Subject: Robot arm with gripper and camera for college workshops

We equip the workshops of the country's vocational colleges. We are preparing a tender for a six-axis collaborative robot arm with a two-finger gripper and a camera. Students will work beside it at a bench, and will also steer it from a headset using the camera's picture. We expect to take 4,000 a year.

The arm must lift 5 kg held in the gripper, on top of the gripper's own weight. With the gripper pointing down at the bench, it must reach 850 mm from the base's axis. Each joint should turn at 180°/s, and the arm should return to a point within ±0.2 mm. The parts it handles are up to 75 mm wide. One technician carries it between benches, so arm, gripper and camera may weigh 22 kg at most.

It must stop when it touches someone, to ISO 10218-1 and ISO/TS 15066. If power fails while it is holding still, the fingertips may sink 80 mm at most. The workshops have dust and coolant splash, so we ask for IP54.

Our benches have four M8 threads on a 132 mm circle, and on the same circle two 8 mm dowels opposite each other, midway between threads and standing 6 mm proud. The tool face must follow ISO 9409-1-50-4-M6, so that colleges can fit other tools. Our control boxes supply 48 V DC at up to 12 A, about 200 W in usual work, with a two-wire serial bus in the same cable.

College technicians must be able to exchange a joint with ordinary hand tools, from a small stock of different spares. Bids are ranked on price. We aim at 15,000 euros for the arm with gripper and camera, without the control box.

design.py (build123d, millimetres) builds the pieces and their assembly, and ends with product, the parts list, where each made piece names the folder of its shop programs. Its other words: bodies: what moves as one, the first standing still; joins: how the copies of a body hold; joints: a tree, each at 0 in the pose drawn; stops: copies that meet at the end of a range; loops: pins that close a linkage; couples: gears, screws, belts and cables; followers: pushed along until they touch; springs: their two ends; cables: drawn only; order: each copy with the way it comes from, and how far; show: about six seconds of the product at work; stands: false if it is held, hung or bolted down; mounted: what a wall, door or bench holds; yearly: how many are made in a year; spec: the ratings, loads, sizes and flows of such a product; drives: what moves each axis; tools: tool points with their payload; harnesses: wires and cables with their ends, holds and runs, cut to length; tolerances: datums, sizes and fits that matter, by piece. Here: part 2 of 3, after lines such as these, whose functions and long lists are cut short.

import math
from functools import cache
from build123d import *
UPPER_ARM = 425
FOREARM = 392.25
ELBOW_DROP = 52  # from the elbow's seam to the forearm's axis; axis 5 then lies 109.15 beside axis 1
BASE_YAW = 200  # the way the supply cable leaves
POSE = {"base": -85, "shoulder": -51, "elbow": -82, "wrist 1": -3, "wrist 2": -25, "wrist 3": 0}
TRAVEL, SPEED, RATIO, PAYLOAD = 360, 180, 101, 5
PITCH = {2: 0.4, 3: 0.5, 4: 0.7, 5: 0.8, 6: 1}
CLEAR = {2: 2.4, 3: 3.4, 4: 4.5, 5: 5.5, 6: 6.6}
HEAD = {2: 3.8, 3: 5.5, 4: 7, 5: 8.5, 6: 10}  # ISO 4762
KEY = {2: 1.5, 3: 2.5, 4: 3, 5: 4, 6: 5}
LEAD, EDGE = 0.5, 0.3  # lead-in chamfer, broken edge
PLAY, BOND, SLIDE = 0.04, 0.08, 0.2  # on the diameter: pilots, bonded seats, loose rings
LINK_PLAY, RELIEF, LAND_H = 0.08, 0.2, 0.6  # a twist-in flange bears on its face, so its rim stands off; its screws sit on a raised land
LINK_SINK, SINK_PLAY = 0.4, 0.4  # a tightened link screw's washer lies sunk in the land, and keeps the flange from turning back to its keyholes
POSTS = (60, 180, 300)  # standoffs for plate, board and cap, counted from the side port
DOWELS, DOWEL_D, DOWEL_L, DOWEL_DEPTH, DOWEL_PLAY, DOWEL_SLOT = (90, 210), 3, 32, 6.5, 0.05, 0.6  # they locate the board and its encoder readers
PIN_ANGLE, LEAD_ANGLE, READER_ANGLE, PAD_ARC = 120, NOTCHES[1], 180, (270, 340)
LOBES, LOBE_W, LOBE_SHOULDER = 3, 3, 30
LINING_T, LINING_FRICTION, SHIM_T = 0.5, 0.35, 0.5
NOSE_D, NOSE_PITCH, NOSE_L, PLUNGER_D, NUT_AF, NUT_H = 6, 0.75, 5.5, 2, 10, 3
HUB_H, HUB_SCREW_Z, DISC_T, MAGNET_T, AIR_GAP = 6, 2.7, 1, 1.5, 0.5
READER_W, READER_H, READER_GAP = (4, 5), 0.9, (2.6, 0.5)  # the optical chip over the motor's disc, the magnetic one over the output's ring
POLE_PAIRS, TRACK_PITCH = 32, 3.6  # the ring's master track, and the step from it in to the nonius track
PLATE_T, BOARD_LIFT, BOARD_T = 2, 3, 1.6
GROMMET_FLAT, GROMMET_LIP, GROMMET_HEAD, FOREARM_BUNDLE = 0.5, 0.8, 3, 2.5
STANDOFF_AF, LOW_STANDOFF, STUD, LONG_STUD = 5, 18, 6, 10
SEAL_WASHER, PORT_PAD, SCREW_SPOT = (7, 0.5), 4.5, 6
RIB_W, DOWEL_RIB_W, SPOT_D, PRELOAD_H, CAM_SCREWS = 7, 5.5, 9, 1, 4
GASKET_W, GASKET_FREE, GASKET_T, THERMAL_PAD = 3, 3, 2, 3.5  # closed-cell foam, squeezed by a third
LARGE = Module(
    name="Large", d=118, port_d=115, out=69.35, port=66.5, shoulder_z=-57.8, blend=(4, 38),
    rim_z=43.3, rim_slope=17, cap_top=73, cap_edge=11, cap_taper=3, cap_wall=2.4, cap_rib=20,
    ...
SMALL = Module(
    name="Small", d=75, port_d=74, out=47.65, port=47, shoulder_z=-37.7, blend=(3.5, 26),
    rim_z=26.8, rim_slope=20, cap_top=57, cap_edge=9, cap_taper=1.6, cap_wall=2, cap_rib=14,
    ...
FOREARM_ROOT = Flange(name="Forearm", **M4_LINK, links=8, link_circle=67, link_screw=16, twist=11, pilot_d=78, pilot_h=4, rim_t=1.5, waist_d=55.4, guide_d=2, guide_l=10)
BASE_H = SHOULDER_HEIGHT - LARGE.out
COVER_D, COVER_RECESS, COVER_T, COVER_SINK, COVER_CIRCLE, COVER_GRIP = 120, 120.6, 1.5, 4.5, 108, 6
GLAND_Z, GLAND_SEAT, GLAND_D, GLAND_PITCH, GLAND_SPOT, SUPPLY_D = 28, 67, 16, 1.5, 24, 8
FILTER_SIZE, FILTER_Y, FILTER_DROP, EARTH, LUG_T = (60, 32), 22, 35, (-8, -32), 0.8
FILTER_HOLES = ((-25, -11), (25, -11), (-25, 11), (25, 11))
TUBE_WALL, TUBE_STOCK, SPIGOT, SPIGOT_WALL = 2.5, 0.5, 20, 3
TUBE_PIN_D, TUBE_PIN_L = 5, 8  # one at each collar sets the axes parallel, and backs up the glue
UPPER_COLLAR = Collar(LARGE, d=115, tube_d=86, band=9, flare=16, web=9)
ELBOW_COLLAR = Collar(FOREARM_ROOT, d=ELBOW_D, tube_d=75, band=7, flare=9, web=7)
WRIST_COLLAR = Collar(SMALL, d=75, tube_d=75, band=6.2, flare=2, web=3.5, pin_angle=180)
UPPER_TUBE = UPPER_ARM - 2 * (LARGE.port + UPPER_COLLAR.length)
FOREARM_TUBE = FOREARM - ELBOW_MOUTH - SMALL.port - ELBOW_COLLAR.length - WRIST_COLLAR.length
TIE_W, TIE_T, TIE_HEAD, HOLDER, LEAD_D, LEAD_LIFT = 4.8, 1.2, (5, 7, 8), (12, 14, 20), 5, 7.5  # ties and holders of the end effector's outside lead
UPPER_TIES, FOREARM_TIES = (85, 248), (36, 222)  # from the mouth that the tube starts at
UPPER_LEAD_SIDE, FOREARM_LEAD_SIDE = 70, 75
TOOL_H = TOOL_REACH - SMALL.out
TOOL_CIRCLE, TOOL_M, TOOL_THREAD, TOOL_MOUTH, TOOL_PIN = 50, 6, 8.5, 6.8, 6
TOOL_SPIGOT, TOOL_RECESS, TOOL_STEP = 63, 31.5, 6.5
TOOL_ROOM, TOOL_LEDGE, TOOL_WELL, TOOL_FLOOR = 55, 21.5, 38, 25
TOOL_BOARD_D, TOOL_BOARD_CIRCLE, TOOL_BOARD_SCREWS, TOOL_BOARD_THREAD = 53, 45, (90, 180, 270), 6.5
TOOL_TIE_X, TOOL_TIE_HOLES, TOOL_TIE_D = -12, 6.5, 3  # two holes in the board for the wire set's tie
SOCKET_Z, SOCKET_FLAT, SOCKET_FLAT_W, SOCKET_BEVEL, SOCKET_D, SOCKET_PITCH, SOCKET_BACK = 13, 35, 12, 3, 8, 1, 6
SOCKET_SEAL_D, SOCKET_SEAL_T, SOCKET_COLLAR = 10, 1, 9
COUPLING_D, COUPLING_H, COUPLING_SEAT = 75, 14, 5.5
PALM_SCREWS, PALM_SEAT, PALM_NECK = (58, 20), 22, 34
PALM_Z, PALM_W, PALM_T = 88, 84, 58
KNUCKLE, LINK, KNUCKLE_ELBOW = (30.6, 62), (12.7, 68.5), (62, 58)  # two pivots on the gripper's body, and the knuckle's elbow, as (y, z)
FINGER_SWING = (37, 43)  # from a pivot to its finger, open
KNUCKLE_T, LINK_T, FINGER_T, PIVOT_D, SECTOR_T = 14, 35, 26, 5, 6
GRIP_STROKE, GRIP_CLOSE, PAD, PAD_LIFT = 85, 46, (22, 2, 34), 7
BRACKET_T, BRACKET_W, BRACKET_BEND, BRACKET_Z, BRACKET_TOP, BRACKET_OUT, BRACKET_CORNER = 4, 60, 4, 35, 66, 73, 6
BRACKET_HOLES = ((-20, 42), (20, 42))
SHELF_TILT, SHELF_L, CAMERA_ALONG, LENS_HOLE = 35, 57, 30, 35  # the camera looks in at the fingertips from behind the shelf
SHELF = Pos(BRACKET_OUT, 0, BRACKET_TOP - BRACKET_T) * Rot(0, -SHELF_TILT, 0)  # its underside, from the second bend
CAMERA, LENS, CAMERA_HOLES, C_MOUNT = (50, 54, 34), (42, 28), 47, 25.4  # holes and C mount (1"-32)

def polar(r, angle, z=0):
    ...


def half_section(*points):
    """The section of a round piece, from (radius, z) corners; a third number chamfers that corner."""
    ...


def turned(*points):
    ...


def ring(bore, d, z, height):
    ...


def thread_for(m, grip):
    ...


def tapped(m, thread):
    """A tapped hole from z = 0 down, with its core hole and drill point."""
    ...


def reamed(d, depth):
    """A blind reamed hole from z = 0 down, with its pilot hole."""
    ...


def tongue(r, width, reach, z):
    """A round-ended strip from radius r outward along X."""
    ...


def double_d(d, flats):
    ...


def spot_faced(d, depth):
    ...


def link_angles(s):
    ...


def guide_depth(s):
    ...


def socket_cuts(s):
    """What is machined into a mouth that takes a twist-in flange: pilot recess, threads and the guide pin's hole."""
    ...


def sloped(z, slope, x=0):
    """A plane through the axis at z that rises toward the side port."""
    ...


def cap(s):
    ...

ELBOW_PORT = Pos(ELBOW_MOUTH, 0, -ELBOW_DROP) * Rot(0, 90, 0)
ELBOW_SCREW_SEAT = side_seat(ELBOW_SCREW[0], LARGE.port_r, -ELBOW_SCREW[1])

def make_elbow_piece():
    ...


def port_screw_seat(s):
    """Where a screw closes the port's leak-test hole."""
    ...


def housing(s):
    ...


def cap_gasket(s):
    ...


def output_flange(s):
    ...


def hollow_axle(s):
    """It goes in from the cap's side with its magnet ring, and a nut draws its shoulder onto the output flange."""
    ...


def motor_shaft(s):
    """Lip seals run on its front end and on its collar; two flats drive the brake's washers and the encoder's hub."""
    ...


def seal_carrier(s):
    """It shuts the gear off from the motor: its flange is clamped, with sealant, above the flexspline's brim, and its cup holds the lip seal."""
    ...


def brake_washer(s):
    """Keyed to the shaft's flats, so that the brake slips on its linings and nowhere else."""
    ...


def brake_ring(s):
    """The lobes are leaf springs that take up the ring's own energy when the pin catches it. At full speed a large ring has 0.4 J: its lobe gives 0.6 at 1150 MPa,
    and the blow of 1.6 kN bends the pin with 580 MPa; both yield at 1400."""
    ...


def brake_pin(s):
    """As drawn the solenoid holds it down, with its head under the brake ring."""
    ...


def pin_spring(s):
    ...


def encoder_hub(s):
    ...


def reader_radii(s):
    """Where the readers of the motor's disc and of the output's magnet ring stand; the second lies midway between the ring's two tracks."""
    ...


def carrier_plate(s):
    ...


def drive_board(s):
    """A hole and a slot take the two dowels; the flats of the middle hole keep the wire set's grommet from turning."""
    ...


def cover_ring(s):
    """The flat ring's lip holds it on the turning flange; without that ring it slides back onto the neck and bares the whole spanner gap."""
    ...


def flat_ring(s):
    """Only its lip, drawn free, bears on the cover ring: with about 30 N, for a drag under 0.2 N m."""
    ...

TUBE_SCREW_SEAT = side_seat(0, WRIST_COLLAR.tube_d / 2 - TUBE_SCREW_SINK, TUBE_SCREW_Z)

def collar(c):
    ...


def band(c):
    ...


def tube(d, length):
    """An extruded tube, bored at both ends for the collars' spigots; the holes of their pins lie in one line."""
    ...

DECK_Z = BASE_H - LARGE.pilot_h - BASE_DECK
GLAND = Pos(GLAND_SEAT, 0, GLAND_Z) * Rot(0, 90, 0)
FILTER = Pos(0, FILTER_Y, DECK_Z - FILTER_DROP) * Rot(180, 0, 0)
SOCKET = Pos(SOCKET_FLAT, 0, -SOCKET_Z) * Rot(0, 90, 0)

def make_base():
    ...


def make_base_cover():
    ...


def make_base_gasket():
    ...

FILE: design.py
def make_filter_board():
    with BuildPart() as piece:
        with BuildSketch():
            RectangleRounded(*FILTER_SIZE, 3)
            with Locations(*FILTER_HOLES):
                Circle(1.6, mode=Mode.SUBTRACT)
        extrude(amount=BOARD_T)
    return piece.part


def make_tool_flange():
    r, step = SMALL.r, TOOL_STEP - TOOL_H
    with BuildPart() as piece:
        revolve(half_section((0, -TOOL_FLOOR), (TOOL_WELL / 2, -TOOL_FLOOR), (TOOL_WELL / 2, -TOOL_LEDGE), (TOOL_ROOM / 2, -TOOL_LEDGE), (TOOL_ROOM / 2, 0), (r, 0, EDGE),
                             (r, step, 2), (TOOL_SPIGOT / 2, step), (TOOL_SPIGOT / 2, -TOOL_H, LEAD), (TOOL_RECESS / 2, -TOOL_H, LEAD), (TOOL_RECESS / 2, step),
                             (0, step)), Axis.Z)
        add(socket_cuts(SMALL), mode=Mode.SUBTRACT)
        with Locations(Pos(0, 0, -TOOL_H) * Rot(180, 0, 0)):
            with PolarLocations(TOOL_CIRCLE / 2, 4, 45):
                add(tapped(TOOL_M, TOOL_THREAD), mode=Mode.SUBTRACT)
                add(turned((0, 0), (TOOL_MOUTH / 2, 0), (0, -TOOL_MOUTH / 2)), mode=Mode.SUBTRACT)
            with Locations((TOOL_CIRCLE / 2, 0)):
                add(reamed(TOOL_PIN, TOOL_STEP), mode=Mode.SUBTRACT)
        with Locations(*[polar(TOOL_BOARD_CIRCLE / 2, a, -TOOL_LEDGE) for a in TOOL_BOARD_SCREWS]):
            add(tapped(3, TOOL_BOARD_THREAD), mode=Mode.SUBTRACT)
        with BuildSketch(Plane.XZ):  # the tool connector's flat, between two bevels
            with Locations((SOCKET_FLAT + SOCKET_BEVEL / 2, -SOCKET_Z)):
                Trapezoid(SOCKET_FLAT_W + 2 * SOCKET_BEVEL, SOCKET_BEVEL, 45, rotation=90)
        extrude(amount=r / 2, both=True, mode=Mode.SUBTRACT)
        with Locations(SOCKET):
            add(ring(0, SOCKET_D, 0, -10), mode=Mode.SUBTRACT)
    return piece.part


def make_tool_board():
    with BuildPart() as piece:
        with BuildSketch():
            Circle(TOOL_BOARD_D / 2)
            with Locations(*[polar(TOOL_BOARD_CIRCLE / 2, a) for a in TOOL_BOARD_SCREWS]):
                Circle(1.6, mode=Mode.SUBTRACT)
            with Locations((TOOL_TIE_X, 0)), GridLocations(TOOL_TIE_HOLES, 0, 2, 1):
                Circle(TOOL_TIE_D / 2, mode=Mode.SUBTRACT)
        extrude(amount=BOARD_T)
    return piece.part


def make_camera_bracket():
    x, t = PALM_T / 2, BRACKET_T
    on_shelf = lambda along, lift: tuple((SHELF * Pos(along, 0, lift)).position)[::2]
    inner = ((x + t, BRACKET_TOP - t), on_shelf(t * math.tan(math.radians(SHELF_TILT / 2)), t))
    outer = ((x, BRACKET_TOP), on_shelf(0, 0))
    with BuildPart() as piece:
        with BuildSketch(Plane.XZ) as side:
            Polygon((x, BRACKET_Z), (x + t, BRACKET_Z), inner[0], outer[1], on_shelf(SHELF_L, 0), on_shelf(SHELF_L, t), inner[1], outer[0], align=None)
            for corners, radius in ((inner, BRACKET_BEND), (outer, BRACKET_BEND + t)):
                fillet([side.vertices().sort_by_distance((*corner, 0))[0] for corner in corners], radius)
        extrude(amount=BRACKET_W / 2, both=True)
        fillet(piece.edges().filter_by(GeomType.LINE).filter_by(lambda edge: abs(edge.length - t) < 1e-3), BRACKET_CORNER)
        with Locations(*[Pos(x, y, z) * Rot(0, 90, 0) for y, z in BRACKET_HOLES]):
            Hole(CLEAR[4] / 2, 2 * t)
        with Locations(SHELF * Pos(CAMERA_ALONG, 0, 0)):
            Hole(LENS_HOLE / 2, 2 * t)
            with GridLocations(0, CAMERA_HOLES, 1, 2):
                Hole(CLEAR[3] / 2, 2 * t)
    return piece.part


# ================================================================ the made pieces that come in several sizes
def make_large_housing():
    return housing(LARGE)


def make_small_housing():
    return housing(SMALL)


def make_large_cap():
    return cap(LARGE)


def make_small_cap():
    return cap(SMALL)


def make_large_cap_gasket():
    return cap_gasket(LARGE)


def make_small_cap_gasket():
    return cap_gasket(SMALL)


def make_large_output_flange():
    return output_flange(LARGE)


def make_small_output_flange():
    return output_flange(SMALL)


def make_large_hollow_axle():
    return hollow_axle(LARGE)


def make_small_hollow_axle():
    return hollow_axle(SMALL)


def make_large_motor_shaft():
    return motor_shaft(LARGE)


def make_small_motor_shaft():
    return motor_shaft(SMALL)


def make_large_seal_carrier():
    return seal_carrier(LARGE)


def make_small_seal_carrier():
    return seal_carrier(SMALL)


def make_large_brake_washer():
    return brake_washer(LARGE)


def make_small_brake_washer():
    return brake_washer(SMALL)


def make_large_brake_ring():
    return brake_ring(LARGE)


def make_small_brake_ring():
    return brake_ring(SMALL)


def make_large_encoder_hub():
    return encoder_hub(LARGE)


def make_small_encoder_hub():
    return encoder_hub(SMALL)


def make_large_carrier_plate():
    return carrier_plate(LARGE)


def make_small_carrier_plate():
    return carrier_plate(SMALL)


def make_large_drive_board():
    return drive_board(LARGE)


def make_small_drive_board():
    return drive_board(SMALL)


def make_large_cover_ring():
    return cover_ring(LARGE)


def make_small_cover_ring():
    return cover_ring(SMALL)


def make_large_flat_ring():
    return flat_ring(LARGE)


def make_small_flat_ring():
    return flat_ring(SMALL)


def make_large_brake_pin():
    return brake_pin(LARGE)


def make_small_brake_pin():
    return brake_pin(SMALL)


def make_large_pin_spring():
    return pin_spring(LARGE)


def make_small_pin_spring():
    return pin_spring(SMALL)


def make_upper_collar():
    return collar(UPPER_COLLAR)


def make_upper_band():
    return band(UPPER_COLLAR)


def make_elbow_collar():
    return collar(ELBOW_COLLAR)


def make_elbow_band():
    return band(ELBOW_COLLAR)


def make_wrist_collar():
    with BuildPart() as piece:
        add(collar(WRIST_COLLAR))
        with Locations(TUBE_SCREW_SEAT):
            add(ring(0, 3, 0, -TUBE_WALL - SPIGOT_WALL), mode=Mode.SUBTRACT)
    return piece.part


def make_wrist_band():
    return band(WRIST_COLLAR)


def make_upper_tube():
    return tube(UPPER_COLLAR.tube_d, UPPER_TUBE)


def make_forearm_tube():
    with BuildPart() as piece:
        add(tube(WRIST_COLLAR.tube_d, FOREARM_TUBE), rotation=(0, 0, 180))
        with Locations(Pos(0, 0, -WRIST_COLLAR.length) * TUBE_SCREW_SEAT):
            add(spot_faced(CLEAR[3], TUBE_WALL), mode=Mode.SUBTRACT)
    return piece.part


# ================================================================ bought parts
def hex_socket(key, z, depth):
    with BuildPart() as socket:
        with BuildSketch(Plane.XY.offset(z)):
            RegularPolygon(key / 2, 6, major_radius=False)
        extrude(amount=-depth)
    return socket.part


@cache
def cap_screw(m, length):
    with BuildPart() as screw:
        revolve(half_section((0, -length), (m / 2, -length, 0.12 * m), (m / 2, 0), (HEAD[m] / 2, 0), (HEAD[m] / 2, m, 0.09 * m), (0, m)), Axis.Z)
        add(hex_socket(KEY[m], m, 0.55 * m), mode=Mode.SUBTRACT)
    return screw.part


@cache
def button_screw(length):
    """ISO 7380, M3."""
    with BuildPart() as screw:
        revolve(half_section((0, -length), (1.5, -length, 0.36), (1.5, 0), (2.85, 0), (2.85, 0.25), (2.6, 0.66), (1.3, 1.65), (0, 1.65)), Axis.Z)
        add(hex_socket(2, 1.65, 1.1), mode=Mode.SUBTRACT)
    return screw.part


def sealing_screw():
    """M3 x 8 with a captive sealing washer; z = 0 is under the washer."""
    with BuildPart() as screw:
        add(ring(0, SEAL_WASHER[0], 0, SEAL_WASHER[1]))
        with Locations((0, 0, SEAL_WASHER[1])):
            add(button_screw(8))
    return screw.part


def thin_nut(m, across, height):
    with BuildPart() as nut:
        add(hex_socket(across, height, height))
        revolve(half_section((m / 2, 0), (0.6 * across, 0, 0.9), (0.6 * across, height, 0.9), (m / 2, height)), Axis.Z, mode=Mode.INTERSECT)
    return nut.part


def axle_bush(s):
    """It lines the axle's mouth, where the wires bend away."""
    bore, length, flange = s.bush
    r, lip = (s.axle_bore + BOND) / 2, (s.axle_bore - bore) / 2
    return turned((bore / 2, s.tip_z - lip, 0.8 * lip), (flange / 2, s.tip_z - lip), (flange / 2, s.tip_z), (r, s.tip_z),
                  (r, s.tip_z + length - lip, EDGE), (bore / 2, s.tip_z + length - lip))


def grommet(s, bundle):
    """A split strain relief: the board's hole squeezes it shut on the wire set. z = 0 is the board's underside."""
    r, top = s.grommet_d / 2, BOARD_T + GROMMET_HEAD
    with BuildPart() as piece:
        extrude(double_d(s.grommet_d + SLIDE, s.grommet_d - 2 * GROMMET_FLAT + SLIDE), amount=BOARD_T)
        add(turned((0, -GROMMET_LIP), (r + GROMMET_FLAT, -GROMMET_LIP, LEAD), (r + GROMMET_FLAT, 0), (0, 0)))
        add(turned((0, BOARD_T), (r + 1, BOARD_T), (r + 1, top, 1.5), (0, top)))
        Hole((bundle - SLIDE) / 2)
    return piece.part


@cache
def set_screw(length):
    """ISO 4026, M3."""
    with BuildPart() as screw:
        revolve(half_section((0, -length), (1.5, -length, 0.36), (1.5, 0), (0, 0)), Axis.Z)
        add(hex_socket(1.5, 0, 1.5), mode=Mode.SUBTRACT)
    return screw.part


def link_screw(s):
    """A hexagon screw with a captive washer; z = 0 is under the washer."""
    with BuildPart() as screw:
        tip = s.washer_t - s.link_screw
        revolve(half_section((0, tip), (s.m / 2, tip, 0.12 * s.m), (s.m / 2, 0), (s.washer_d / 2, 0), (s.washer_d / 2, s.washer_t), (0, s.washer_t)), Axis.Z)
        add(hex_socket(s.link_af, s.washer_t + s.link_head, s.link_head))
    return screw.part


def dowel(d, length):
    return turned((0, 0), (d / 2, 0, 0.1 * d), (d / 2, length, 0.1 * d), (0, length))


def spring_pin(d, length):
    """ISO 8752, as it sits in its hole."""
    with BuildPart() as pin:
        add(dowel(d, length))
        Hole(0.3 * d)
        Box(d, 0.1 * d, length, align=(Align.MIN, Align.CENTER, Align.MIN), mode=Mode.SUBTRACT)
    return pin.part


def standoff(length, stud):
    with BuildPart() as post:
        add(hex_socket(STANDOFF_AF, length, length))
        add(ring(0, 3, 0, -stud))
        add(ring(0, 3, length, -standoff_thread(length)), mode=Mode.SUBTRACT)
    return post.part


def standoff_thread(length):
    return min(length - 3, 9)


def bearing_ring(s, outer):
    if outer:
        return turned((s.race_split / 2 + 0.05, 0), (s.bearing_d / 2, 0, EDGE), (s.bearing_d / 2, s.bearing_w, EDGE), (s.race_split / 2 + 0.05, s.bearing_w))
    return ring(s.shaft_d, s.race_split, 0, s.bearing_w)


def wave_spring(bore, d, height, strip=0.3):
    """A gapped ring of three waves, drawn 0.1 into both faces that it presses on."""
    sections = []
    for angle in range(0, 351, 10):
        z = -0.1 + (height + 0.2 - strip) * (1 + math.sin(math.radians(3 * angle))) / 2
        sections.append(Face(Wire.make_polygon([polar(bore / 2, angle, z), polar(d / 2, angle, z), polar(d / 2, angle, z + strip), polar(bore / 2, angle, z + strip)])))
    with BuildPart() as spring:
        loft(sections)
    return spring.part


def circlip(s):
    with BuildPart() as clip:
        with BuildSketch():
            Circle(s.groove_d / 2 + 2.4)
            with Locations((s.groove_d / 2 + 2, 0)):
                RectangleRounded(4.4, 9, 1.5)
                with GridLocations(0, 5.4, 1, 2):
                    Circle(0.8, mode=Mode.SUBTRACT)
                Rectangle(8, 2, mode=Mode.SUBTRACT)
            Circle(s.groove_d / 2, mode=Mode.SUBTRACT)
        extrude(amount=s.clip_t)
    return clip.part


def flexspline(s):
    cup, top, brim = s.cup_d / 2, s.brim_z, s.brim_z - s.brim
    with BuildPart() as hat:
        revolve(half_section((cup - 0.6, s.gear_z + 0.8), (cup, s.gear_z + 0.8), (cup, top - 1.4, 0.8), (s.race_d / 2, top - 1.4), (s.race_d / 2, brim),
                             ((s.gear_d - PLAY) / 2, brim), ((s.gear_d - PLAY) / 2, top, EDGE), (s.race_d / 2, top), (s.race_d / 2, top - 0.8),
                             (cup - 0.6, top - 0.8, 1.2)), Axis.Z)
        with PolarLocations(s.fixed_circle / 2, s.bolts, s.bolt_phase):
            add(ring(0, CLEAR[s.m], brim, s.brim), mode=Mode.SUBTRACT)
    return hat.part


def raceway(s, gap):
    r, middle, v = s.race_d / 2 + gap, (s.ring_z + s.brim_z - s.brim) / 2, s.m / 2 - 0.5
    return (r, middle - v), (r + v, middle), (r, middle + v)


def main_bearing_outer(s):
    r, bore, top = (s.gear_d - PLAY) / 2, s.race_d / 2 + 0.05, s.brim_z - s.brim
    with BuildPart() as race:
        revolve(half_section((r, top), (r, s.ring_z), (bore, s.ring_z), *raceway(s, 0.05), (bore, top)), Axis.Z)
        with PolarLocations(s.fixed_circle / 2, s.bolts, s.bolt_phase):
            add(ring(0, CLEAR[s.m], s.ring_z, top - s.ring_z), mode=Mode.SUBTRACT)
    return race.part


def out_thread(s):
    return thread_for(s.m, s.out_seat_z + s.out_screw - s.ring_z) + 1


def main_bearing_inner(s):
    r, bore, top = s.race_d / 2, s.cup_d / 2 + 1.5, s.brim_z - s.brim - 0.6
    with BuildPart() as race:
        revolve(half_section((bore, top), (bore, s.ring_z), (r, s.ring_z), *raceway(s, 0), (r, top)), Axis.Z)
        with PolarLocations(s.out_circle / 2, s.out_bolts):
            add(ring(0, s.m, s.ring_z, out_thread(s)), mode=Mode.SUBTRACT)
    return race.part


def circular_spline(s):
    r, bore = (s.spline_d - PLAY) / 2, s.cup_d / 2 + 0.1
    with BuildPart() as spline:
        revolve(half_section((bore, s.gear_z), (r, s.gear_z, LEAD), (r, s.ring_z), (bore, s.ring_z)), Axis.Z)
        with PolarLocations(s.out_circle / 2, s.out_bolts):
            add(ring(0, CLEAR[s.m], s.gear_z, s.spline_h), mode=Mode.SUBTRACT)
    return spline.part


def wave_generator(s):
    with BuildPart() as cam:
        revolve(half_section((s.cam_bore / 2, s.gear_z + 0.8), (s.cup_d / 2 - 0.7, s.gear_z + 0.8), (s.cup_d / 2 - 0.7, s.cam_z),
                             (s.cam_bore / 2, s.cam_z, LEAD)), Axis.Z)
        with PolarLocations(s.cam_circle / 2, CAM_SCREWS):
            add(ring(0, s.cam_m + 0.2, s.gear_z, s.spline_h + 1), mode=Mode.SUBTRACT)
            add(ring(0, HEAD[s.cam_m] + 0.3, s.gear_z, s.cam_seat_z - s.gear_z), mode=Mode.SUBTRACT)
    return cam.part


def lip_seal(s):
    """Drawn free: its lip reaches into the flange's hub, and its rim into the housing."""
    lip, r, z, w = s.seal_d / 2 - 0.4, s.gear_d / 2 + 0.15, s.end_z + EDGE, s.seal_w
    return turned((r, z), (r, z + w, EDGE), (r - 1.5, z + w), (r - 1.5, z + 1.5), (lip + 2.5, z + 1.5), (lip + 2, z + w - 1), (lip + 0.7, z + w - 1),
                  (lip, z + w - 1.8), (lip + 1, z))


def shaft_seal(shaft_d, d, w):
    """A narrow lip seal, drawn free, with the grease on its +Z side."""
    lip, r = shaft_d / 2 - 0.25, d / 2 + 0.1
    return turned((r, 0, EDGE), (r, w), (r - 0.9, w), (r - 0.9, 0.9), (lip + 1.6, 0.9), (lip + 1.3, w - 0.5), (lip + 0.5, w - 0.5), (lip, w - 1.1), (lip + 0.7, 0))


def stator(s):
    bore, r, z, top = s.stator_bore / 2, s.stator_d / 2, s.stack_z, s.stack_z + s.stack
    return turned((bore, z), (bore + 1, z), (bore + 1, z - s.winding, 1), (r - 2, z - s.winding, 1), (r - 2, z), (r, z), (r, top), (r - 2, top),
                  (r - 2, top + s.winding, 1), (bore + 1, top + s.winding, 1), (bore + 1, top), (bore, top))


def solenoid(s):
    d, h = s.solenoid
    bore, z = PLUNGER_D / 2 + 0.1, s.plate_z + PLATE_T
    return turned((bore, s.nose_z), (NOSE_D / 2, s.nose_z, EDGE), (NOSE_D / 2, z), (d / 2, z), (d / 2, z + h, LEAD), (bore, z + h))


def plunger(s):
    """The solenoid's push rod; its button releases the brake by hand."""
    foot, top = s.nose_z - s.stroke, s.plate_z + PLATE_T + s.solenoid[1]
    return turned((0, foot), (PLUNGER_D / 2, foot), (PLUNGER_D / 2, top), (2.5, top), (2.5, top + 1.5, LEAD), (0, top + 1.5))


def reader(width):
    with BuildPart() as chip:
        Box(width, width, READER_H, align=(Align.CENTER, Align.CENTER, Align.MAX))
    return chip.part


def thermal_pad(s):
    with BuildPart() as pad:
        r, out = s.disc_d / 2 + 2, s.board_d / 2 - 1
        revolve(half_section((r, 0), (out, 0), (out, THERMAL_PAD), (r, THERMAL_PAD)), Axis.Z, PAD_ARC[1] - PAD_ARC[0])
        extrude(tongue(s.post_r, RIB_W, s.r, 0).rotate(Axis.Z, POSTS[2] - PAD_ARC[0]), amount=THERMAL_PAD, dir=(0, 0, 1), mode=Mode.SUBTRACT)
    return pad.part


def make_gland():
    with BuildPart() as gland:
        revolve(half_section((0, -8), (8, -8), (8, 1), (7.6, 1), (7.6, 5.5), (10.6, 5.5), (10.6, 19), (10, 20.1), (7.6, 25), (0, 25)), Axis.Z)
        add(hex_socket(19, 3.5, 3.5))
        Hole(SUPPLY_D / 2)
    return gland.part


def make_tool_socket():
    """Eight-pin M8 panel plug, IEC 61076-2-104."""
    with BuildPart() as socket:
        revolve(half_section((0, -SOCKET_BACK), (SOCKET_D / 2, -SOCKET_BACK), (SOCKET_D / 2, SOCKET_SEAL_T), (SOCKET_COLLAR / 2, SOCKET_SEAL_T),
                             (SOCKET_COLLAR / 2, 1.5), (4, 1.5), (4, 8.5, LEAD), (2.9, 8.5), (2.9, 3), (0, 3)), Axis.Z)
        with Locations((0, 0), *[polar(1.8, k * 360 / 7) for k in range(7)]):
            add(ring(0, 0.6, 3, 4))
    return socket.part


def make_gripper_coupling():
    with BuildPart() as piece:
        revolve(half_section((0, -3), (TOOL_RECESS / 2 - 0.02, -3, LEAD), (TOOL_RECESS / 2 - 0.02, 0), (COUPLING_D / 2, 0, 1), (COUPLING_D / 2, COUPLING_H, LEAD),
                             (0, COUPLING_H)), Axis.Z)
        with Locations((0, 0, COUPLING_H)):
            with PolarLocations(TOOL_CIRCLE / 2, 4, 45):
                CounterBoreHole(CLEAR[TOOL_M] / 2, 5.5, COUPLING_H - COUPLING_SEAT)
            with GridLocations(*PALM_SCREWS, 2, 2):
                Hole(2.5, 11)
        with Locations((TOOL_CIRCLE / 2, 0)):
            add(ring(0, TOOL_PIN + 0.05, 0, 6), mode=Mode.SUBTRACT)
    return piece.part


def arm_plate(points, width, thickness):
    """A round-ended lever in the gripper's plane, through (y, z) points."""
    with BuildPart() as plate:
        with BuildSketch(Plane.YZ):
            for a, b in zip(points, points[1:]):
                SlotCenterPoint((Vector(a) + Vector(b)) / 2, b, width)
        extrude(amount=thickness / 2, both=True)
    return plate.part


def cross_pin(at, d, length):
    with BuildPart() as pin:
        with Locations((0, *at)):
            Cylinder(d / 2, length, rotation=(0, 90, 0))
    return pin.part


def swung(pivot):
    return pivot[0] + FINGER_SWING[0], pivot[1] + FINGER_SWING[1]


def make_gripper_body():
    upward = (Align.CENTER, Align.CENTER, Align.MIN)
    with BuildPart() as body:
        revolve(half_section((0, COUPLING_H), (COUPLING_D / 2, COUPLING_H), (COUPLING_D / 2, PALM_SEAT), (PALM_W / 2, PALM_NECK + 16), (PALM_W / 2, LINK[1]),
                             (PALM_W / 2 - 14, PALM_Z, 2), (0, PALM_Z)), Axis.Z)
        with BuildSketch(Plane.XZ):  # the two flat cheeks
            Polygon((COUPLING_D / 2 + 1, PALM_SEAT - 2), (PALM_W, PALM_SEAT - 2), (PALM_W, PALM_Z), (PALM_T / 2, PALM_Z), (PALM_T / 2, PALM_NECK), align=None)
            mirror(about=Plane.YZ)
        extrude(amount=PALM_W, both=True, mode=Mode.SUBTRACT)
        with Locations((0, 0, PALM_NECK + 2)):  # room of the two gear sectors
            Box(SECTOR_T + 0.6, 2 * KNUCKLE[0], PALM_Z - PALM_NECK - 4, align=upward, mode=Mode.SUBTRACT)
        for side in (1, -1):
            with Locations((0, side * (KNUCKLE[0] + 12), KNUCKLE[1] - 10)):
                Box(KNUCKLE_T + 0.2, 40, 40, align=upward, mode=Mode.SUBTRACT)
            with Locations((0, side * (LINK[0] + 12), LINK[1] - 6)):
                Box(LINK_T + 0.2, 40, 40, align=upward, mode=Mode.SUBTRACT)
            add(cross_pin((side * KNUCKLE[0], KNUCKLE[1]), PIVOT_D, LINK_T + 4))
            add(cross_pin((side * LINK[0], LINK[1]), PIVOT_D, LINK_T + 4))
            add(cross_pin((side * LINK[0], LINK[1]), PIVOT_D + 1, SECTOR_T + 0.6), mode=Mode.SUBTRACT)
        with Locations((0, 0, PALM_Z)), GridLocations(*PALM_SCREWS, 2, 2):
            CounterBoreHole(CLEAR[5] / 2, 4.6, PALM_Z - PALM_SEAT)
        with Locations(*[Pos(PALM_T / 2, y, z) * Rot(0, 90, 0) for y, z in BRACKET_HOLES]):
            Hole(2, 9)
    return body.part


def make_gripper_knuckle():
    with BuildPart() as knuckle:
        add(arm_plate((KNUCKLE, KNUCKLE_ELBOW, swung(KNUCKLE)), 12, KNUCKLE_T))
        with BuildSketch(Plane.YZ):  # its gear sector
            with Locations(KNUCKLE):
                Circle(KNUCKLE[0] - 0.3)
                Polygon((0, 0), *[tuple(polar(50, a))[:2] for a in (180 - GRIP_CLOSE, 183)], align=None, mode=Mode.INTERSECT)
        extrude(amount=SECTOR_T / 2, both=True)
        for at in (KNUCKLE, swung(KNUCKLE)):
            add(cross_pin(at, PIVOT_D + 0.08, KNUCKLE_T), mode=Mode.SUBTRACT)
    return knuckle.part


def make_gripper_link():
    with BuildPart() as link:
        add(arm_plate((LINK, swung(LINK)), 10, LINK_T))
        add(cross_pin(KNUCKLE, 2 * KNUCKLE[0] + 4, SECTOR_T + 0.6), mode=Mode.SUBTRACT)
        add(cross_pin(swung(LINK), 30, FINGER_T + 0.2), mode=Mode.SUBTRACT)
        for at in (LINK, swung(LINK)):
            add(cross_pin(at, PIVOT_D + 0.08, LINK_T), mode=Mode.SUBTRACT)
    return link.part


def make_gripper_finger():
    (y, z), face = swung(LINK), GRIP_STROKE / 2 + PAD[1]
    with BuildPart() as finger:
        add(arm_plate((swung(KNUCKLE), swung(LINK)), 12, FINGER_T))
        with BuildSketch(Plane.YZ):
            Polygon((face, z + 2), (y + 8, z), (face + 7, z + 12), (face + 4, z + PAD_LIFT + PAD[2]), (face, z + PAD_LIFT + PAD[2]), align=None)
        extrude(amount=PAD[0] / 2, both=True)
        add(cross_pin(swung(KNUCKLE), 20, KNUCKLE_T + 0.2), mode=Mode.SUBTRACT)
        add(cross_pin(swung(KNUCKLE), PIVOT_D, FINGER_T))
        add(cross_pin(swung(LINK), PIVOT_D, LINK_T))
    return finger.part


def make_finger_pad():
    with BuildPart() as pad:
        with Locations((0, GRIP_STROKE / 2, swung(LINK)[1] + PAD_LIFT)):
            Box(*PAD, align=(Align.CENTER, Align.MIN, Align.MIN))
    return pad.part


def make_camera():
    """z = 0 is its front face."""
    with BuildPart() as camera:
        with BuildSketch():
            RectangleRounded(*CAMERA[:2], 8)
        extrude(amount=-CAMERA[2])
        chamfer(camera.edges().group_by(Axis.Z)[0], 2)
        with GridLocations(0, CAMERA_HOLES, 1, 2):
            add(ring(0, 3, 0, -7), mode=Mode.SUBTRACT)
        add(ring(0, C_MOUNT, 0, -6), mode=Mode.SUBTRACT)
    return camera.part


def make_camera_lens():
    r, h = LENS[0] / 2, LENS[1]
    return turned((0, -4), (C_MOUNT / 2, -4), (C_MOUNT / 2, 0), (r - 4, 0), (r - 4, 8), (r, 11), (r, h, 1), (r - 3, h), (r - 6, h - 4), (0, h - 3))


def cable_holder(d):
    """A saddle on a tube, over a cable tie, with an eye for the outside lead."""
    with BuildPart() as holder:
        with BuildSketch():
            with Locations((d / 2 + HOLDER[0] / 2 - 1, 0)):
                RectangleRounded(HOLDER[0] + 2, HOLDER[1], 3)
            Circle(d / 2, mode=Mode.SUBTRACT)
            with Locations((d / 2 + LEAD_LIFT, 0)):
                Circle(LEAD_D / 2, mode=Mode.SUBTRACT)
        extrude(amount=HOLDER[2] / 2, both=True)
        add(cable_tie(d), mode=Mode.SUBTRACT)
    return holder.part


def cable_tie(d):
    with BuildPart() as tie:
        with Locations((-d / 2 - TIE_HEAD[0] / 2 - RELIEF, 0, 0)):
            Box(*TIE_HEAD)
        fillet(tie.edges().filter_by(Axis.X), 1)
        add(ring(d, d + 2 * TIE_T, -TIE_W / 2, TIE_W))
    return tie.part


def turn(angle):
    return Rot(0, 0, angle)


def up(z):
    return Pos(0, 0, z)


BASE = turn(BASE_YAW)
BASE_MOUTH = BASE * up(BASE_H)
OUT_1 = BASE_MOUTH * up(LARGE.out)
CASE_1 = OUT_1 * turn(180 + POSE["base"])
OUT_2 = CASE_1 * LARGE.mouth * up(LARGE.out)
CASE_2 = OUT_2 * turn(270 + POSE["shoulder"])
CASE_3 = CASE_2 * Pos(UPPER_ARM, 0, 0) * turn(180)
OUT_3 = CASE_3 * turn(180 + POSE["elbow"])
ELBOW = OUT_3 * LARGE.seam
CASE_4 = ELBOW * Pos(FOREARM, 0, -ELBOW_DROP) * Rot(0, 180, 0)
OUT_4 = CASE_4 * turn(180 - POSE["wrist 1"])
CASE_5 = OUT_4 * SMALL.seam * SMALL.mouth.inverse()
OUT_5 = CASE_5 * turn(180 - POSE["wrist 2"])
CASE_6 = OUT_5 * SMALL.seam * SMALL.mouth.inverse()
OUT_6 = CASE_6 * turn(180 - POSE["wrist 3"])
TOOL = OUT_6 * SMALL.seam
HAND = TOOL * up(-TOOL_H) * Rot(180, 0, 0)
CASES = (CASE_1, CASE_2, CASE_3, CASE_4, CASE_5, CASE_6)
OUTS = (OUT_1, OUT_2, OUT_3, OUT_4, OUT_5, OUT_6)
SIZES = (LARGE,) * 3 + (SMALL,) * 3
AXES = tuple(POSE)
UPPER_MOUTHS = (CASE_2 * LARGE.mouth, CASE_3 * LARGE.mouth)
FOREARM_MOUTHS = (ELBOW * ELBOW_PORT, CASE_4 * SMALL.mouth)
MOUTHS = {LARGE: (BASE_MOUTH, CASE_1 * LARGE.mouth, *UPPER_MOUTHS, ELBOW),
          SMALL: (TOOL, FOREARM_MOUTHS[1], CASE_5 * SMALL.mouth, CASE_6 * SMALL.mouth), FOREARM_ROOT: FOREARM_MOUTHS[:1]}
TUBE_PINS = [mouth * c.pin for mouth, c in zip(UPPER_MOUTHS + FOREARM_MOUTHS, (UPPER_COLLAR, UPPER_COLLAR, ELBOW_COLLAR, WRIST_COLLAR))]
UPPER_HOLDERS = [UPPER_MOUTHS[0] * up(z) * turn(UPPER_LEAD_SIDE) for z in UPPER_TIES]
FOREARM_HOLDERS = [FOREARM_MOUTHS[0] * up(z) * turn(FOREARM_LEAD_SIDE) for z in FOREARM_TIES]
FINGERS = (HAND, HAND * turn(180))
CAMERA_FACE = HAND * SHELF * Pos(CAMERA_ALONG, 0, 0)
FLIP = Rot(180, 0, 0)


def circle(d, count, z, start=0):
    return [Pos(polar(d / 2, start + k * 360 / count, z)) for k in range(count)]


def posts(s, z):
    return [Pos(polar(s.post_r, a, z)) * turn(a + 30) for a in POSTS]


def in_modules(frames, size, piece, places=lambda s: [Location()]):
    """Copies of a piece in every module of one size, or of both if size is None."""
    return [frame * place * piece for frame, s in zip(frames, SIZES) if size in (s, None) for place in places(s)]


def gasket_seat(s):
    return [sloped(s.rim_z + GASKET_T / 2, s.rim_slope).location * up(-GASKET_FREE / 2)]


def bearing_seats(s):
    return [up(s.gear_z - s.bearing_w), up(s.wall_z)]


def fixed_screws(s):
    return [p * FLIP for p in circle(s.fixed_circle, s.bolts, s.ring_z, s.bolt_phase)]


def out_screws(s):
    return [p * FLIP for p in circle(s.out_circle, s.out_bolts, s.out_seat_z)]


def cam_screws(s):
    return [p * FLIP for p in circle(s.cam_circle, CAM_SCREWS, s.cam_seat_z)]


def link_screws(s):
    screw = link_screw(s)
    return [mouth * turn(a) * Pos(s.link_circle / 2, 0, s.land - LINK_SINK) * turn(30) * screw for mouth in MOUTHS[s] for a in link_angles(s)]

def guide_pins(s):
    pin = spring_pin(s.guide_d, s.guide_l)
    return [mouth * Pos(s.link_circle / 2, 0, -s.pilot_h - guide_depth(s)) * pin for mouth in MOUTHS[s]]


def preload_washers(s):
    return in_modules(OUTS, s, wave_spring(s.race_split + 2.5, s.bearing_d - 0.4, PRELOAD_H), lambda s: [up(s.floor_z)])


def brake_springs(s):
    return in_modules(CASES, s, wave_spring(s.shaft_d + 0.4, s.spring_d, s.spring_h, s.spring_t), lambda s: [up(s.spring_z) * turn(30)])


def washer_seats(s):
    return [up(s.clip_z + s.clip_t), up(s.spring_z - s.thrust_t)]


def brake_linings(s):
    return in_modules(CASES, s, ring(s.shaft_d + 0.4, s.lining_d, 0, LINING_T), lambda s: [up(s.star_z - LINING_T), up(s.star_z + s.star_t)])


def motor_seals(s):
    return in_modules(CASES, s, shaft_seal(s.collar_d, *s.motor_seal), lambda s: [up(s.collar_z - EDGE) * FLIP])


def circlips(s):
    return in_modules(CASES, s, circlip(s), lambda s: [up(s.clip_z), up(s.top_clip_z)])


def star_seat(s):
    return [up(s.star_z) * turn(PIN_ANGLE + 180 / LOBES)]


def spring_seat(s):
    return [Pos(polar(s.pin_r, PIN_ANGLE, s.guide_z - s.pin_bore))]


def pad_seat(s):
    return [up(s.board_z - (BOARD_LIFT + THERMAL_PAD) / 2) * turn(PAD_ARC[0])]


def reader_seat(s, k):
    return [turn(READER_ANGLE) * Pos(reader_radii(s)[k], 0, s.board_z)]


if __name__ == "__main__":
    L, S = LARGE, SMALL
    upper_collar, upper_band = make_upper_collar(), make_upper_band()
    knuckle, link, finger, pad = make_gripper_knuckle(), make_gripper_link(), make_gripper_finger(), make_finger_pad()
    assembly = Compound(children=[
        BASE * make_base(),  # Base-1
        BASE * up(COVER_SINK - COVER_T) * make_base_cover(),  # Base cover-1
        BASE * up(COVER_SINK + (GASKET_T - GASKET_FREE) / 2) * make_base_gasket(),  # Base gasket-1
        *[BASE * p * FLIP * sealing_screw() for p in circle(COVER_CIRCLE, 4, COVER_SINK - COVER_T, 45)],  # Base cover screw
        BASE * GLAND * make_gland(),  # Cable gland-1
        BASE * Pos(*EARTH, DECK_Z - LUG_T) * FLIP * cap_screw(4, 8),  # Earth screw-1
        *[BASE * Pos(x, FILTER_Y + y, DECK_Z) * FLIP * standoff(FILTER_DROP, STUD) for x, y in FILTER_HOLES],  # Filter standoff
        BASE * FILTER * make_filter_board(),  # Filter board-1
        *[BASE * FILTER * Pos(x, y, BOARD_T) * button_screw(6) for x, y in FILTER_HOLES],  # Filter screw
        *in_modules(CASES, L, make_large_housing()),  # Large housing
        *in_modules(CASES, L, make_large_cap()),  # Large cap
        *in_modules(CASES, L, make_large_cap_gasket(), gasket_seat),  # Large cap gasket
        *in_modules(CASES, L, make_large_flat_ring()),  # Large flat ring
        *in_modules(CASES, L, make_large_cover_ring()),  # Large cover ring
        *in_modules(CASES, L, lip_seal(L)),  # Large output seal
        *in_modules(OUTS, L, make_large_output_flange()),  # Large output flange
        *in_modules(OUTS, L, make_large_hollow_axle()),  # Large hollow axle
        *in_modules(OUTS, L, thin_nut(L.axle_m, *L.axle_nut), lambda s: [up(s.nut_z - s.axle_nut[1])]),  # Large axle nut
        *in_modules(OUTS, L, axle_bush(L)),  # Large axle bush
        *in_modules(OUTS, L, shaft_seal(L.shaft_d, *L.front_seal), lambda s: [up(s.pocket_z)]),  # Large front seal
        *in_modules(CASES, L, make_large_seal_carrier(), lambda s: [up(s.brim_z)]),  # Large seal carrier
        *motor_seals(L),  # Large motor seal
        *in_modules(OUTS, L, cap_screw(L.m, L.out_screw), out_screws),  # Large flange screw
        *in_modules(OUTS, L, circular_spline(L)),  # Large circular spline
        *in_modules(OUTS, L, main_bearing_inner(L)),  # Large crossed roller inner ring
        *in_modules(CASES, L, main_bearing_outer(L)),  # Large crossed roller outer ring
        *in_modules(CASES, L, flexspline(L)),  # Large flexspline
        *in_modules(CASES, L, cap_screw(L.m, L.fixed_screw), fixed_screws),  # Large gear screw
        *in_modules(CASES, L, wave_generator(L)),  # Large wave generator
        *in_modules(CASES, L, cap_screw(L.cam_m, L.cam_screw), cam_screws),  # Large generator screw
        *in_modules(CASES, L, make_large_motor_shaft()),  # Large motor shaft
        *in_modules(CASES, L, stator(L)),  # Large motor stator
        *in_modules(CASES, L, ring(L.rotor_bore, L.stator_bore - 2 * AIR_GAP, L.stack_z, L.stack + 1)),  # Large motor rotor
        *in_modules(CASES, L, bearing_ring(L, outer=False), bearing_seats),  # Large bearing inner ring
        *in_modules(CASES, L, bearing_ring(L, outer=True), bearing_seats),  # Large bearing outer ring
        *preload_washers(L),  # Large preload washer
        *circlips(L),  # Large circlip
        *in_modules(CASES, L, ring(L.shaft_d + 0.1, L.shim_d, L.top_clip_z - SHIM_T, SHIM_T)),  # Large brake spacer
        *in_modules(CASES, L, make_large_brake_washer(), washer_seats),  # Large brake washer
        *brake_linings(L),  # Large brake lining
        *in_modules(CASES, L, make_large_brake_ring(), star_seat),  # Large brake ring
        *brake_springs(L),  # Large brake spring
        *in_modules(CASES, L, make_large_brake_pin(), lambda s: [Pos(polar(s.pin_r, PIN_ANGLE))]),  # Large brake pin
        *in_modules(CASES, L, make_large_pin_spring(), spring_seat),  # Large pin spring
        *in_modules(CASES, L, solenoid(L), lambda s: [Pos(polar(s.pin_r, PIN_ANGLE))]),  # Large brake solenoid
        *in_modules(CASES, L, plunger(L), lambda s: [Pos(polar(s.pin_r, PIN_ANGLE))]),  # Large solenoid plunger
        *in_modules(CASES, L, make_large_encoder_hub(), lambda s: [up(s.hub_z)]),  # Large encoder hub
        *in_modules(CASES, L, ring(L.shaft_d + 5, L.disc_d, L.disc_z, DISC_T)),  # Large motor encoder disc
        *in_modules(OUTS, L, ring(L.axle_m, L.magnet_d, L.magnet_z, MAGNET_T)),  # Large output encoder ring
        *in_modules(CASES, L, standoff(LOW_STANDOFF, STUD), lambda s: posts(s, s.post_z)),  # Large plate standoff
        *in_modules(CASES, L, make_large_carrier_plate(), lambda s: [up(s.plate_z)]),  # Large carrier plate
        *in_modules(CASES, L, thermal_pad(L), pad_seat),  # Large thermal pad
        *in_modules(CASES, L, make_large_drive_board(), lambda s: [up(s.board_z)]),  # Large drive board
        *in_modules(CASES, L, reader(READER_W[1]), lambda s: reader_seat(s, 1)),  # Large output encoder reader
        *in_modules(CASES, L, standoff(L.top_standoff, LONG_STUD), lambda s: posts(s, s.board_z + BOARD_T)),  # Large cap standoff
        *link_screws(L),  # Large link screw
        *guide_pins(L),  # Large guide pin
        *in_modules(CASES[:2], L, grommet(L, L.bundle), lambda s: [up(s.board_z)]),  # Large grommet
        CASE_3 * up(L.board_z) * grommet(L, FOREARM_BUNDLE),  # Elbow grommet-1
        *in_modules(CASES, S, make_small_housing()),  # Small housing
        *in_modules(CASES, S, make_small_cap()),  # Small cap
        *in_modules(CASES, S, make_small_cap_gasket(), gasket_seat),  # Small cap gasket
        *in_modules(CASES, S, make_small_flat_ring()),  # Small flat ring
        *in_modules(CASES, S, make_small_cover_ring()),  # Small cover ring
        *in_modules(CASES, S, lip_seal(S)),  # Small output seal
        *in_modules(OUTS, S, make_small_output_flange()),  # Small output flange
        *in_modules(OUTS, S, make_small_hollow_axle()),  # Small hollow axle
        *in_modules(OUTS, S, thin_nut(S.axle_m, *S.axle_nut), lambda s: [up(s.nut_z - s.axle_nut[1])]),  # Small axle nut
        *in_modules(OUTS, S, axle_bush(S)),  # Small axle bush
        *in_modules(OUTS, S, shaft_seal(S.shaft_d, *S.front_seal), lambda s: [up(s.pocket_z)]),  # Small front seal
        *in_modules(CASES, S, make_small_seal_carrier(), lambda s: [up(s.brim_z)]),  # Small seal carrier
        *motor_seals(S),  # Small motor seal
        *in_modules(OUTS, S, cap_screw(S.m, S.out_screw), out_screws),  # Small flange screw
        *in_modules(OUTS, S, circular_spline(S)),  # Small circular spline
        *in_modules(OUTS, S, main_bearing_inner(S)),  # Small crossed roller inner ring
        *in_modules(CASES, S, main_bearing_outer(S)),  # Small crossed roller outer ring
        *in_modules(CASES, S, flexspline(S)),  # Small flexspline
        *in_modules(CASES, S, cap_screw(S.m, S.fixed_screw), fixed_screws),  # Small gear screw
        *in_modules(CASES, S, wave_generator(S)),  # Small wave generator
        *in_modules(CASES, S, cap_screw(S.cam_m, S.cam_screw), cam_screws),  # Small generator screw
        *in_modules(CASES, S, make_small_motor_shaft()),  # Small motor shaft
        *in_modules(CASES, S, stator(S)),  # Small motor stator
        *in_modules(CASES, S, ring(S.rotor_bore, S.stator_bore - 2 * AIR_GAP, S.stack_z, S.stack + 1)),  # Small motor rotor
        *in_modules(CASES, S, bearing_ring(S, outer=False), bearing_seats),  # Small bearing inner ring
        *in_modules(CASES, S, bearing_ring(S, outer=True), bearing_seats),  # Small bearing outer ring
        *preload_washers(S),  # Small preload washer
        *circlips(S),  # Small circlip
        *in_modules(CASES, S, ring(S.shaft_d + 0.1, S.shim_d, S.top_clip_z - SHIM_T, SHIM_T)),  # Small brake spacer
        *in_modules(CASES, S, make_small_brake_washer(), washer_seats),  # Small brake washer
        *brake_linings(S),  # Small brake lining
        *in_modules(CASES, S, make_small_brake_ring(), star_seat),  # Small brake ring
        *brake_springs(S),  # Small brake spring
        *in_modules(CASES, S, make_small_brake_pin(), lambda s: [Pos(polar(s.pin_r, PIN_ANGLE))]),  # Small brake pin
        *in_modules(CASES, S, make_small_pin_spring(), spring_seat),  # Small pin spring
        *in_modules(CASES, S, solenoid(S), lambda s: [Pos(polar(s.pin_r, PIN_ANGLE))]),  # Small brake solenoid
        *in_modules(CASES, S, plunger(S), lambda s: [Pos(polar(s.pin_r, PIN_ANGLE))]),  # Small solenoid plunger
        *in_modules(CASES, S, make_small_encoder_hub(), lambda s: [up(s.hub_z)]),  # Small encoder hub
        *in_modules(CASES, S, ring(S.shaft_d + 5, S.disc_d, S.disc_z, DISC_T)),  # Small motor encoder disc
        *in_modules(OUTS, S, ring(S.axle_m, S.magnet_d, S.magnet_z, MAGNET_T)),  # Small output encoder ring
        *in_modules(CASES, S, standoff(LOW_STANDOFF, STUD), lambda s: posts(s, s.post_z)),  # Small plate standoff
        *in_modules(CASES, S, make_small_carrier_plate(), lambda s: [up(s.plate_z)]),  # Small carrier plate
        *in_modules(CASES, S, thermal_pad(S), pad_seat),  # Small thermal pad
        *in_modules(CASES, S, make_small_drive_board(), lambda s: [up(s.board_z)]),  # Small drive board
        *in_modules(CASES, S, reader(READER_W[1]), lambda s: reader_seat(s, 1)),  # Small output encoder reader
        *in_modules(CASES, S, standoff(S.top_standoff, LONG_STUD), lambda s: posts(s, s.board_z + BOARD_T)),  # Small cap standoff
        *link_screws(S),  # Small link screw
        *guide_pins(S),  # Small guide pin
        *in_modules(CASES, S, grommet(S, S.bundle), lambda s: [up(s.board_z)]),  # Small grommet
        *link_screws(FOREARM_ROOT),  # Forearm link screw
        *guide_pins(FOREARM_ROOT),  # Forearm guide pin
        *in_modules(OUTS, None, set_screw(4), lambda s: [Pos(-s.grease_r, 0, s.face_z + 0.5) * FLIP]),  # Grease screw
        *in_modules(CASES, None, button_screw(4), lambda s: [port_screw_seat(s)]),  # Port screw
        *in_modules(CASES, None, thin_nut(NOSE_D, NUT_AF, NUT_H), lambda s: [turn(PIN_ANGLE) * Pos(s.pin_r, 0, s.plate_z - NUT_H) * turn(30)]),  # Solenoid nut
        *in_modules(CASES, None, set_screw(4), lambda s: [Pos(-s.flats / 2 - 4, 0, s.hub_z + HUB_SCREW_Z) * Rot(0, -90, 0)]),  # Hub set screw
        *in_modules(CASES, None, dowel(DOWEL_D, DOWEL_L), lambda s: [Pos(polar(s.post_r, a, s.post_z - DOWEL_DEPTH)) for a in DOWELS]),  # Board dowel
        *in_modules(CASES, None, ring(3.2, 6, 0, BOARD_LIFT), lambda s: posts(s, s.plate_z + PLATE_T)),  # Board spacer
        *in_modules(CASES, None, reader(READER_W[0]), lambda s: reader_seat(s, 0)),  # Motor encoder reader
        *in_modules(CASES, None, sealing_screw(), lambda s: posts(s, s.well_z)),  # Cap screw
        *[mouth * upper_collar for mouth in UPPER_MOUTHS],  # Upper collar
        *[mouth * upper_band for mouth in UPPER_MOUTHS],  # Upper band
        UPPER_MOUTHS[0] * up(UPPER_COLLAR.length) * make_upper_tube(),  # Upper tube-1
        ELBOW * make_elbow_piece(),  # Elbow piece-1
        ELBOW * ELBOW_SCREW_SEAT * button_screw(4),  # Elbow screw-1
        FOREARM_MOUTHS[0] * make_elbow_collar(),  # Elbow collar-1
        FOREARM_MOUTHS[0] * make_elbow_band(),  # Elbow band-1
        FOREARM_MOUTHS[1] * up(WRIST_COLLAR.length) * make_forearm_tube(),  # Forearm tube-1
        FOREARM_MOUTHS[1] * TUBE_SCREW_SEAT * button_screw(5),  # Tube screw-1
        FOREARM_MOUTHS[1] * make_wrist_collar(),  # Wrist collar-1
        FOREARM_MOUTHS[1] * make_wrist_band(),  # Wrist band-1
        *[p * up(-TUBE_PIN_L - 0.1) * dowel(TUBE_PIN_D, TUBE_PIN_L) for p in TUBE_PINS],  # Tube pin
        TOOL * make_tool_flange(),  # Tool flange-1
        TOOL * up(-TOOL_LEDGE) * make_tool_board(),  # Tool board-1
        *[TOOL * Pos(polar(TOOL_BOARD_CIRCLE / 2, a, BOARD_T - TOOL_LEDGE)) * button_screw(6) for a in TOOL_BOARD_SCREWS],  # Tool board screw
        TOOL * SOCKET * make_tool_socket(),  # Tool connector-1
        TOOL * SOCKET * ring(SOCKET_D, SOCKET_SEAL_D, 0, SOCKET_SEAL_T),  # Tool connector seal-1
        HAND * Pos(TOOL_CIRCLE / 2, 0, -TOOL_STEP) * dowel(TOOL_PIN, 12),  # Tool dowel-1
        HAND * make_gripper_coupling(),  # Gripper coupling-1
        *[HAND * p * cap_screw(TOOL_M, 12) for p in circle(TOOL_CIRCLE, 4, COUPLING_SEAT, 45)],  # Coupling screw
        HAND * make_gripper_body(),  # Gripper body-1
        *[HAND * p * up(PALM_SEAT) * cap_screw(5, 16) for p in GridLocations(*PALM_SCREWS, 2, 2)],  # Gripper screw
        *[side * knuckle for side in FINGERS],  # Gripper knuckle
        *[side * link for side in FINGERS],  # Gripper link
        *[side * finger for side in FINGERS],  # Gripper finger
        *[side * pad for side in FINGERS],  # Finger pad
        HAND * make_camera_bracket(),  # Camera bracket-1
        *[HAND * Pos(PALM_T / 2 + BRACKET_T, y, z) * Rot(0, 90, 0) * cap_screw(4, 10) for y, z in BRACKET_HOLES],  # Bracket screw
        CAMERA_FACE * make_camera(),  # Camera-1
        CAMERA_FACE * make_camera_lens(),  # Camera lens-1
        *[CAMERA_FACE * p * up(BRACKET_T) * button_screw(8) for p in GridLocations(0, CAMERA_HOLES, 1, 2)],  # Camera screw
        *[p * cable_holder(UPPER_COLLAR.tube_d) for p in UPPER_HOLDERS],  # Upper cable holder
        *[p * cable_tie(UPPER_COLLAR.tube_d) for p in UPPER_HOLDERS],  # Upper cable tie
        *[p * cable_holder(WRIST_COLLAR.tube_d) for p in FOREARM_HOLDERS],  # Forearm cable holder
        *[p * cable_tie(WRIST_COLLAR.tube_d) for p in FOREARM_HOLDERS],  # Forearm cable tie
    ])


# ================================================================ bill of materials
BRIGHT, GREY, BLUE = "aluminium", "#6f6e6a paint", "#9fc0c6 plastic"
BAR, SHEET = "aluminium 6061-T6", "aluminium 5052-H32"


def made(name, material, finish, **more):
    return {name: {"folder": name.lower().replace(" ", "_"), "material": material, "finish": finish, **more}}


def bought(name, what, material=None, finish=None, grams=None, **more):
    given = {"material": material, "finish": finish, "grams": grams}
    return {name: {"bought": what, **{k: v for k, v in given.items() if v}, **more}}


def locked(name, screw):
    return bought(name, f"{screw}, thread lock")


def thread(male, d, start, end, pitch=None):
    return {"male": male, "d": d, "pitch": pitch or PITCH[d], "from": list(start), "to": list(end)}


def bought_standoff(name, length, stud):
    return bought(name, f"hexagon standoff M3 x {length}, male-female, stud {stud}, high-strength thread lock", "brass C360", "brass", threads=[
        thread(True, 3, (0, 0, 0), (0, 0, -stud)), thread(False, 3, (0, 0, length), (0, 0, length - standoff_thread(length)))])


def bought_sealing_screw(name):
    return bought(name, "button head screw M3 x 8 with captive nylon sealing washer, low-strength thread lock", "stainless steel 304", "steel",
                  threads=[thread(True, 3, (0, 0, 0), (0, 0, SEAL_WASHER[1] - 8))])


def flange_pieces(s):
    screw = f"hexagon screw with captive washer ISO 10644 M{s.m}x{s.link_screw} 10.9, thread lock, tightened to {s.link_torque} N m"
    return {**bought(f"{s.name} link screw", screw, "bolt steel 23MnB4", "zinc steel", threads=[thread(True, s.m, (0, 0, 0), (0, 0, s.washer_t - s.link_screw))]),
            **bought(f"{s.name} guide pin", f"spring pin ISO 8752 {s.guide_d} x {s.guide_l}", "spring steel", "blackened steel")}


def bought_grommet(name, s, bundle):
    return bought(name, f"split strain-relief grommet for a double-D hole of {s.grommet_d} in a panel of {BOARD_T}, grips {bundle}", "TPE", "black rubber")


def bought_seal(name, *sizes):
    return bought(name, "radial lip seal " + " x ".join(map(str, sizes)), "rubber NBR", "black rubber")


def module_pieces(s):
    n, g, steel = s.name, s.grams, "alloy steel 42CrMo4"
    gear = f"strain wave reducer size {s.size}, ratio {RATIO}, hollow hat type with crossed roller bearing"
    motor = f"frameless servo motor {s.stator_d} x {s.stack}, 48 V, {s.torque_constant} Nm/A, with a 10k thermistor in its winding"
    coil = (f"tubular push solenoid {s.solenoid[0]} x {s.solenoid[1]} with a conical pole, 5 V 1.5 W, 12 V for a pulse; "
            f"when warm, the pulse gives {s.solenoid_force[0]} N at a stroke of {s.stroke}, and it holds {s.solenoid_force[1]} N")
    return {
        **made(f"{n} housing", "aluminium A380", GREY),
        **made(f"{n} cap", "PP", BLUE),
        **made(f"{n} cap gasket", "foam", "black rubber"),
        **made(f"{n} flat ring", "rubber NBR", "black rubber"),
        **made(f"{n} cover ring", "PTFE", s.cover_finish),
        **made(f"{n} output flange", BAR, BRIGHT),
        **made(f"{n} hollow axle", BAR, BRIGHT, threads=[thread(True, s.axle_m, (0, 0, s.tip_z), (0, 0, s.nut_z + 1.5 * s.axle_pitch), s.axle_pitch)]),
        **made(f"{n} motor shaft", steel, "blackened steel"),
        **made(f"{n} seal carrier", "steel DC01", "blackened steel"),
        **made(f"{n} brake washer", "steel C45", "blackened steel"),
        **made(f"{n} brake ring", steel, "blackened steel"),
        **made(f"{n} brake pin", steel, "blackened steel"),
        **made(f"{n} pin spring", "spring steel", "steel"),
        **made(f"{n} encoder hub", BAR, BRIGHT),
        **made(f"{n} carrier plate", SHEET, BRIGHT),
        **made(f"{n} drive board", "FR4", "green plastic"),
        **bought_seal(f"{n} output seal", s.seal_d, s.gear_d, s.seal_w),
        **bought_seal(f"{n} motor seal", s.collar_d, *s.motor_seal),
        **bought_seal(f"{n} front seal", s.shaft_d, *s.front_seal),
        **bought(f"{n} axle nut", f"thin panel nut M{s.axle_m}x{s.axle_pitch}, {s.axle_nut[0]} across flats, low-strength thread lock", "brass C360", "nickel",
                 threads=[thread(False, s.axle_m, (0, 0, 0), (0, 0, s.axle_nut[1]), s.axle_pitch)]),
        **bought(f"{n} axle bush", f"flanged plastic bush {s.bush[0]} x {s.axle_bore} x {s.bush[1]}", "acetal (POM)", "#55555a plastic"),
        **bought_grommet(f"{n} grommet", s, s.bundle),
        **bought(f"{n} flexspline", gear, steel, "steel", g["flexspline"]),
        **bought(f"{n} circular spline", gear, steel, "steel", g["spline"]),
        **bought(f"{n} wave generator", gear, steel, "steel", g["generator"]),
        **bought(f"{n} crossed roller outer ring", gear, "bearing steel 100Cr6", "steel", g["outer"]),
        **bought(f"{n} crossed roller inner ring", gear, "bearing steel 100Cr6", "steel", g["inner"],
                 threads=[thread(False, s.m, p.position, p.position + (0, 0, out_thread(s))) for p in circle(s.out_circle, s.out_bolts, s.ring_z)]),
        **bought(f"{n} motor stator", motor, "electrical steel M270-35A", "copper", g["stator"]),
        **bought(f"{n} motor rotor", motor, "steel C45", "nickel", g["rotor"]),
        **bought(f"{n} bearing inner ring", f"BEARING {s.bearing}"),
        **bought(f"{n} bearing outer ring", f"BEARING {s.bearing}"),
        **bought(f"{n} preload washer", f"wave washer for a bearing of {s.bearing_d}", "spring steel", "steel", flexible=True),
        **bought(f"{n} brake spring", f"wave spring {s.spring_d} x {s.shaft_d + 0.4} x {s.spring_t}, {s.spring_force} N as fitted, for a brake torque of {s.slip} N m",
                 "spring steel", "steel", flexible=True),
        **bought(f"{n} brake lining", f"dry friction washer {s.lining_d} x {s.shaft_d + 0.4} x {LINING_T}, friction {LINING_FRICTION}", "bakelite", "#5b4a3a plastic"),
        **bought(f"{n} circlip", f"circlip DIN 471 {s.shaft_d} x {s.clip_t}", "spring steel", "blackened steel", flexible=True),
        **bought(f"{n} brake spacer", f"shim washer DIN 988 {s.shaft_d} x {s.shim_d} x {SHIM_T}", "spring steel", "steel"),
        **bought(f"{n} brake solenoid", coil, "mild steel S235", "zinc steel", g["solenoid"],
                 threads=[thread(True, NOSE_D, (0, 0, s.plate_z + PLATE_T), (0, 0, s.nose_z), NOSE_PITCH)]),
        **bought(f"{n} solenoid plunger", coil, "mild steel S235", "steel"),
        **bought(f"{n} motor encoder disc", f"reflective encoder disc {s.disc_d} mm", "glass", "chrome"),
        **bought(f"{n} output encoder ring", f"magnetic nonius ring {s.magnet_d} mm for an absolute encoder, {POLE_PAIRS} pairs of poles {s.pole_w} wide",
                 "stainless steel 430", "blackened steel"),
        **bought(f"{n} output encoder reader", f"off-axis absolute magnetic encoder chip {s.reader} for poles {s.pole_w} wide, SPI, DFN-16 5 x 5, 5 V", "PC", "black plastic", 0.1),
        **bought(f"{n} thermal pad", "silicone thermal gap pad 3 W/mK", "silicone", "#8fa3b8 rubber"),
        **bought_standoff(f"{n} plate standoff", LOW_STANDOFF, STUD),
        **bought_standoff(f"{n} cap standoff", s.top_standoff, LONG_STUD),
        **locked(f"{n} gear screw", f"ISO4762 M{s.m}x{s.fixed_screw}"),
        **locked(f"{n} flange screw", f"ISO4762 M{s.m}x{s.out_screw}"),
        **locked(f"{n} generator screw", f"ISO4762 M{s.cam_m}x{s.cam_screw}"),
        **flange_pieces(s),
    }


GRIPPER = f"two-finger servo gripper, {GRIP_STROKE} mm stroke, 24 V, with encoder and worm gearbox"
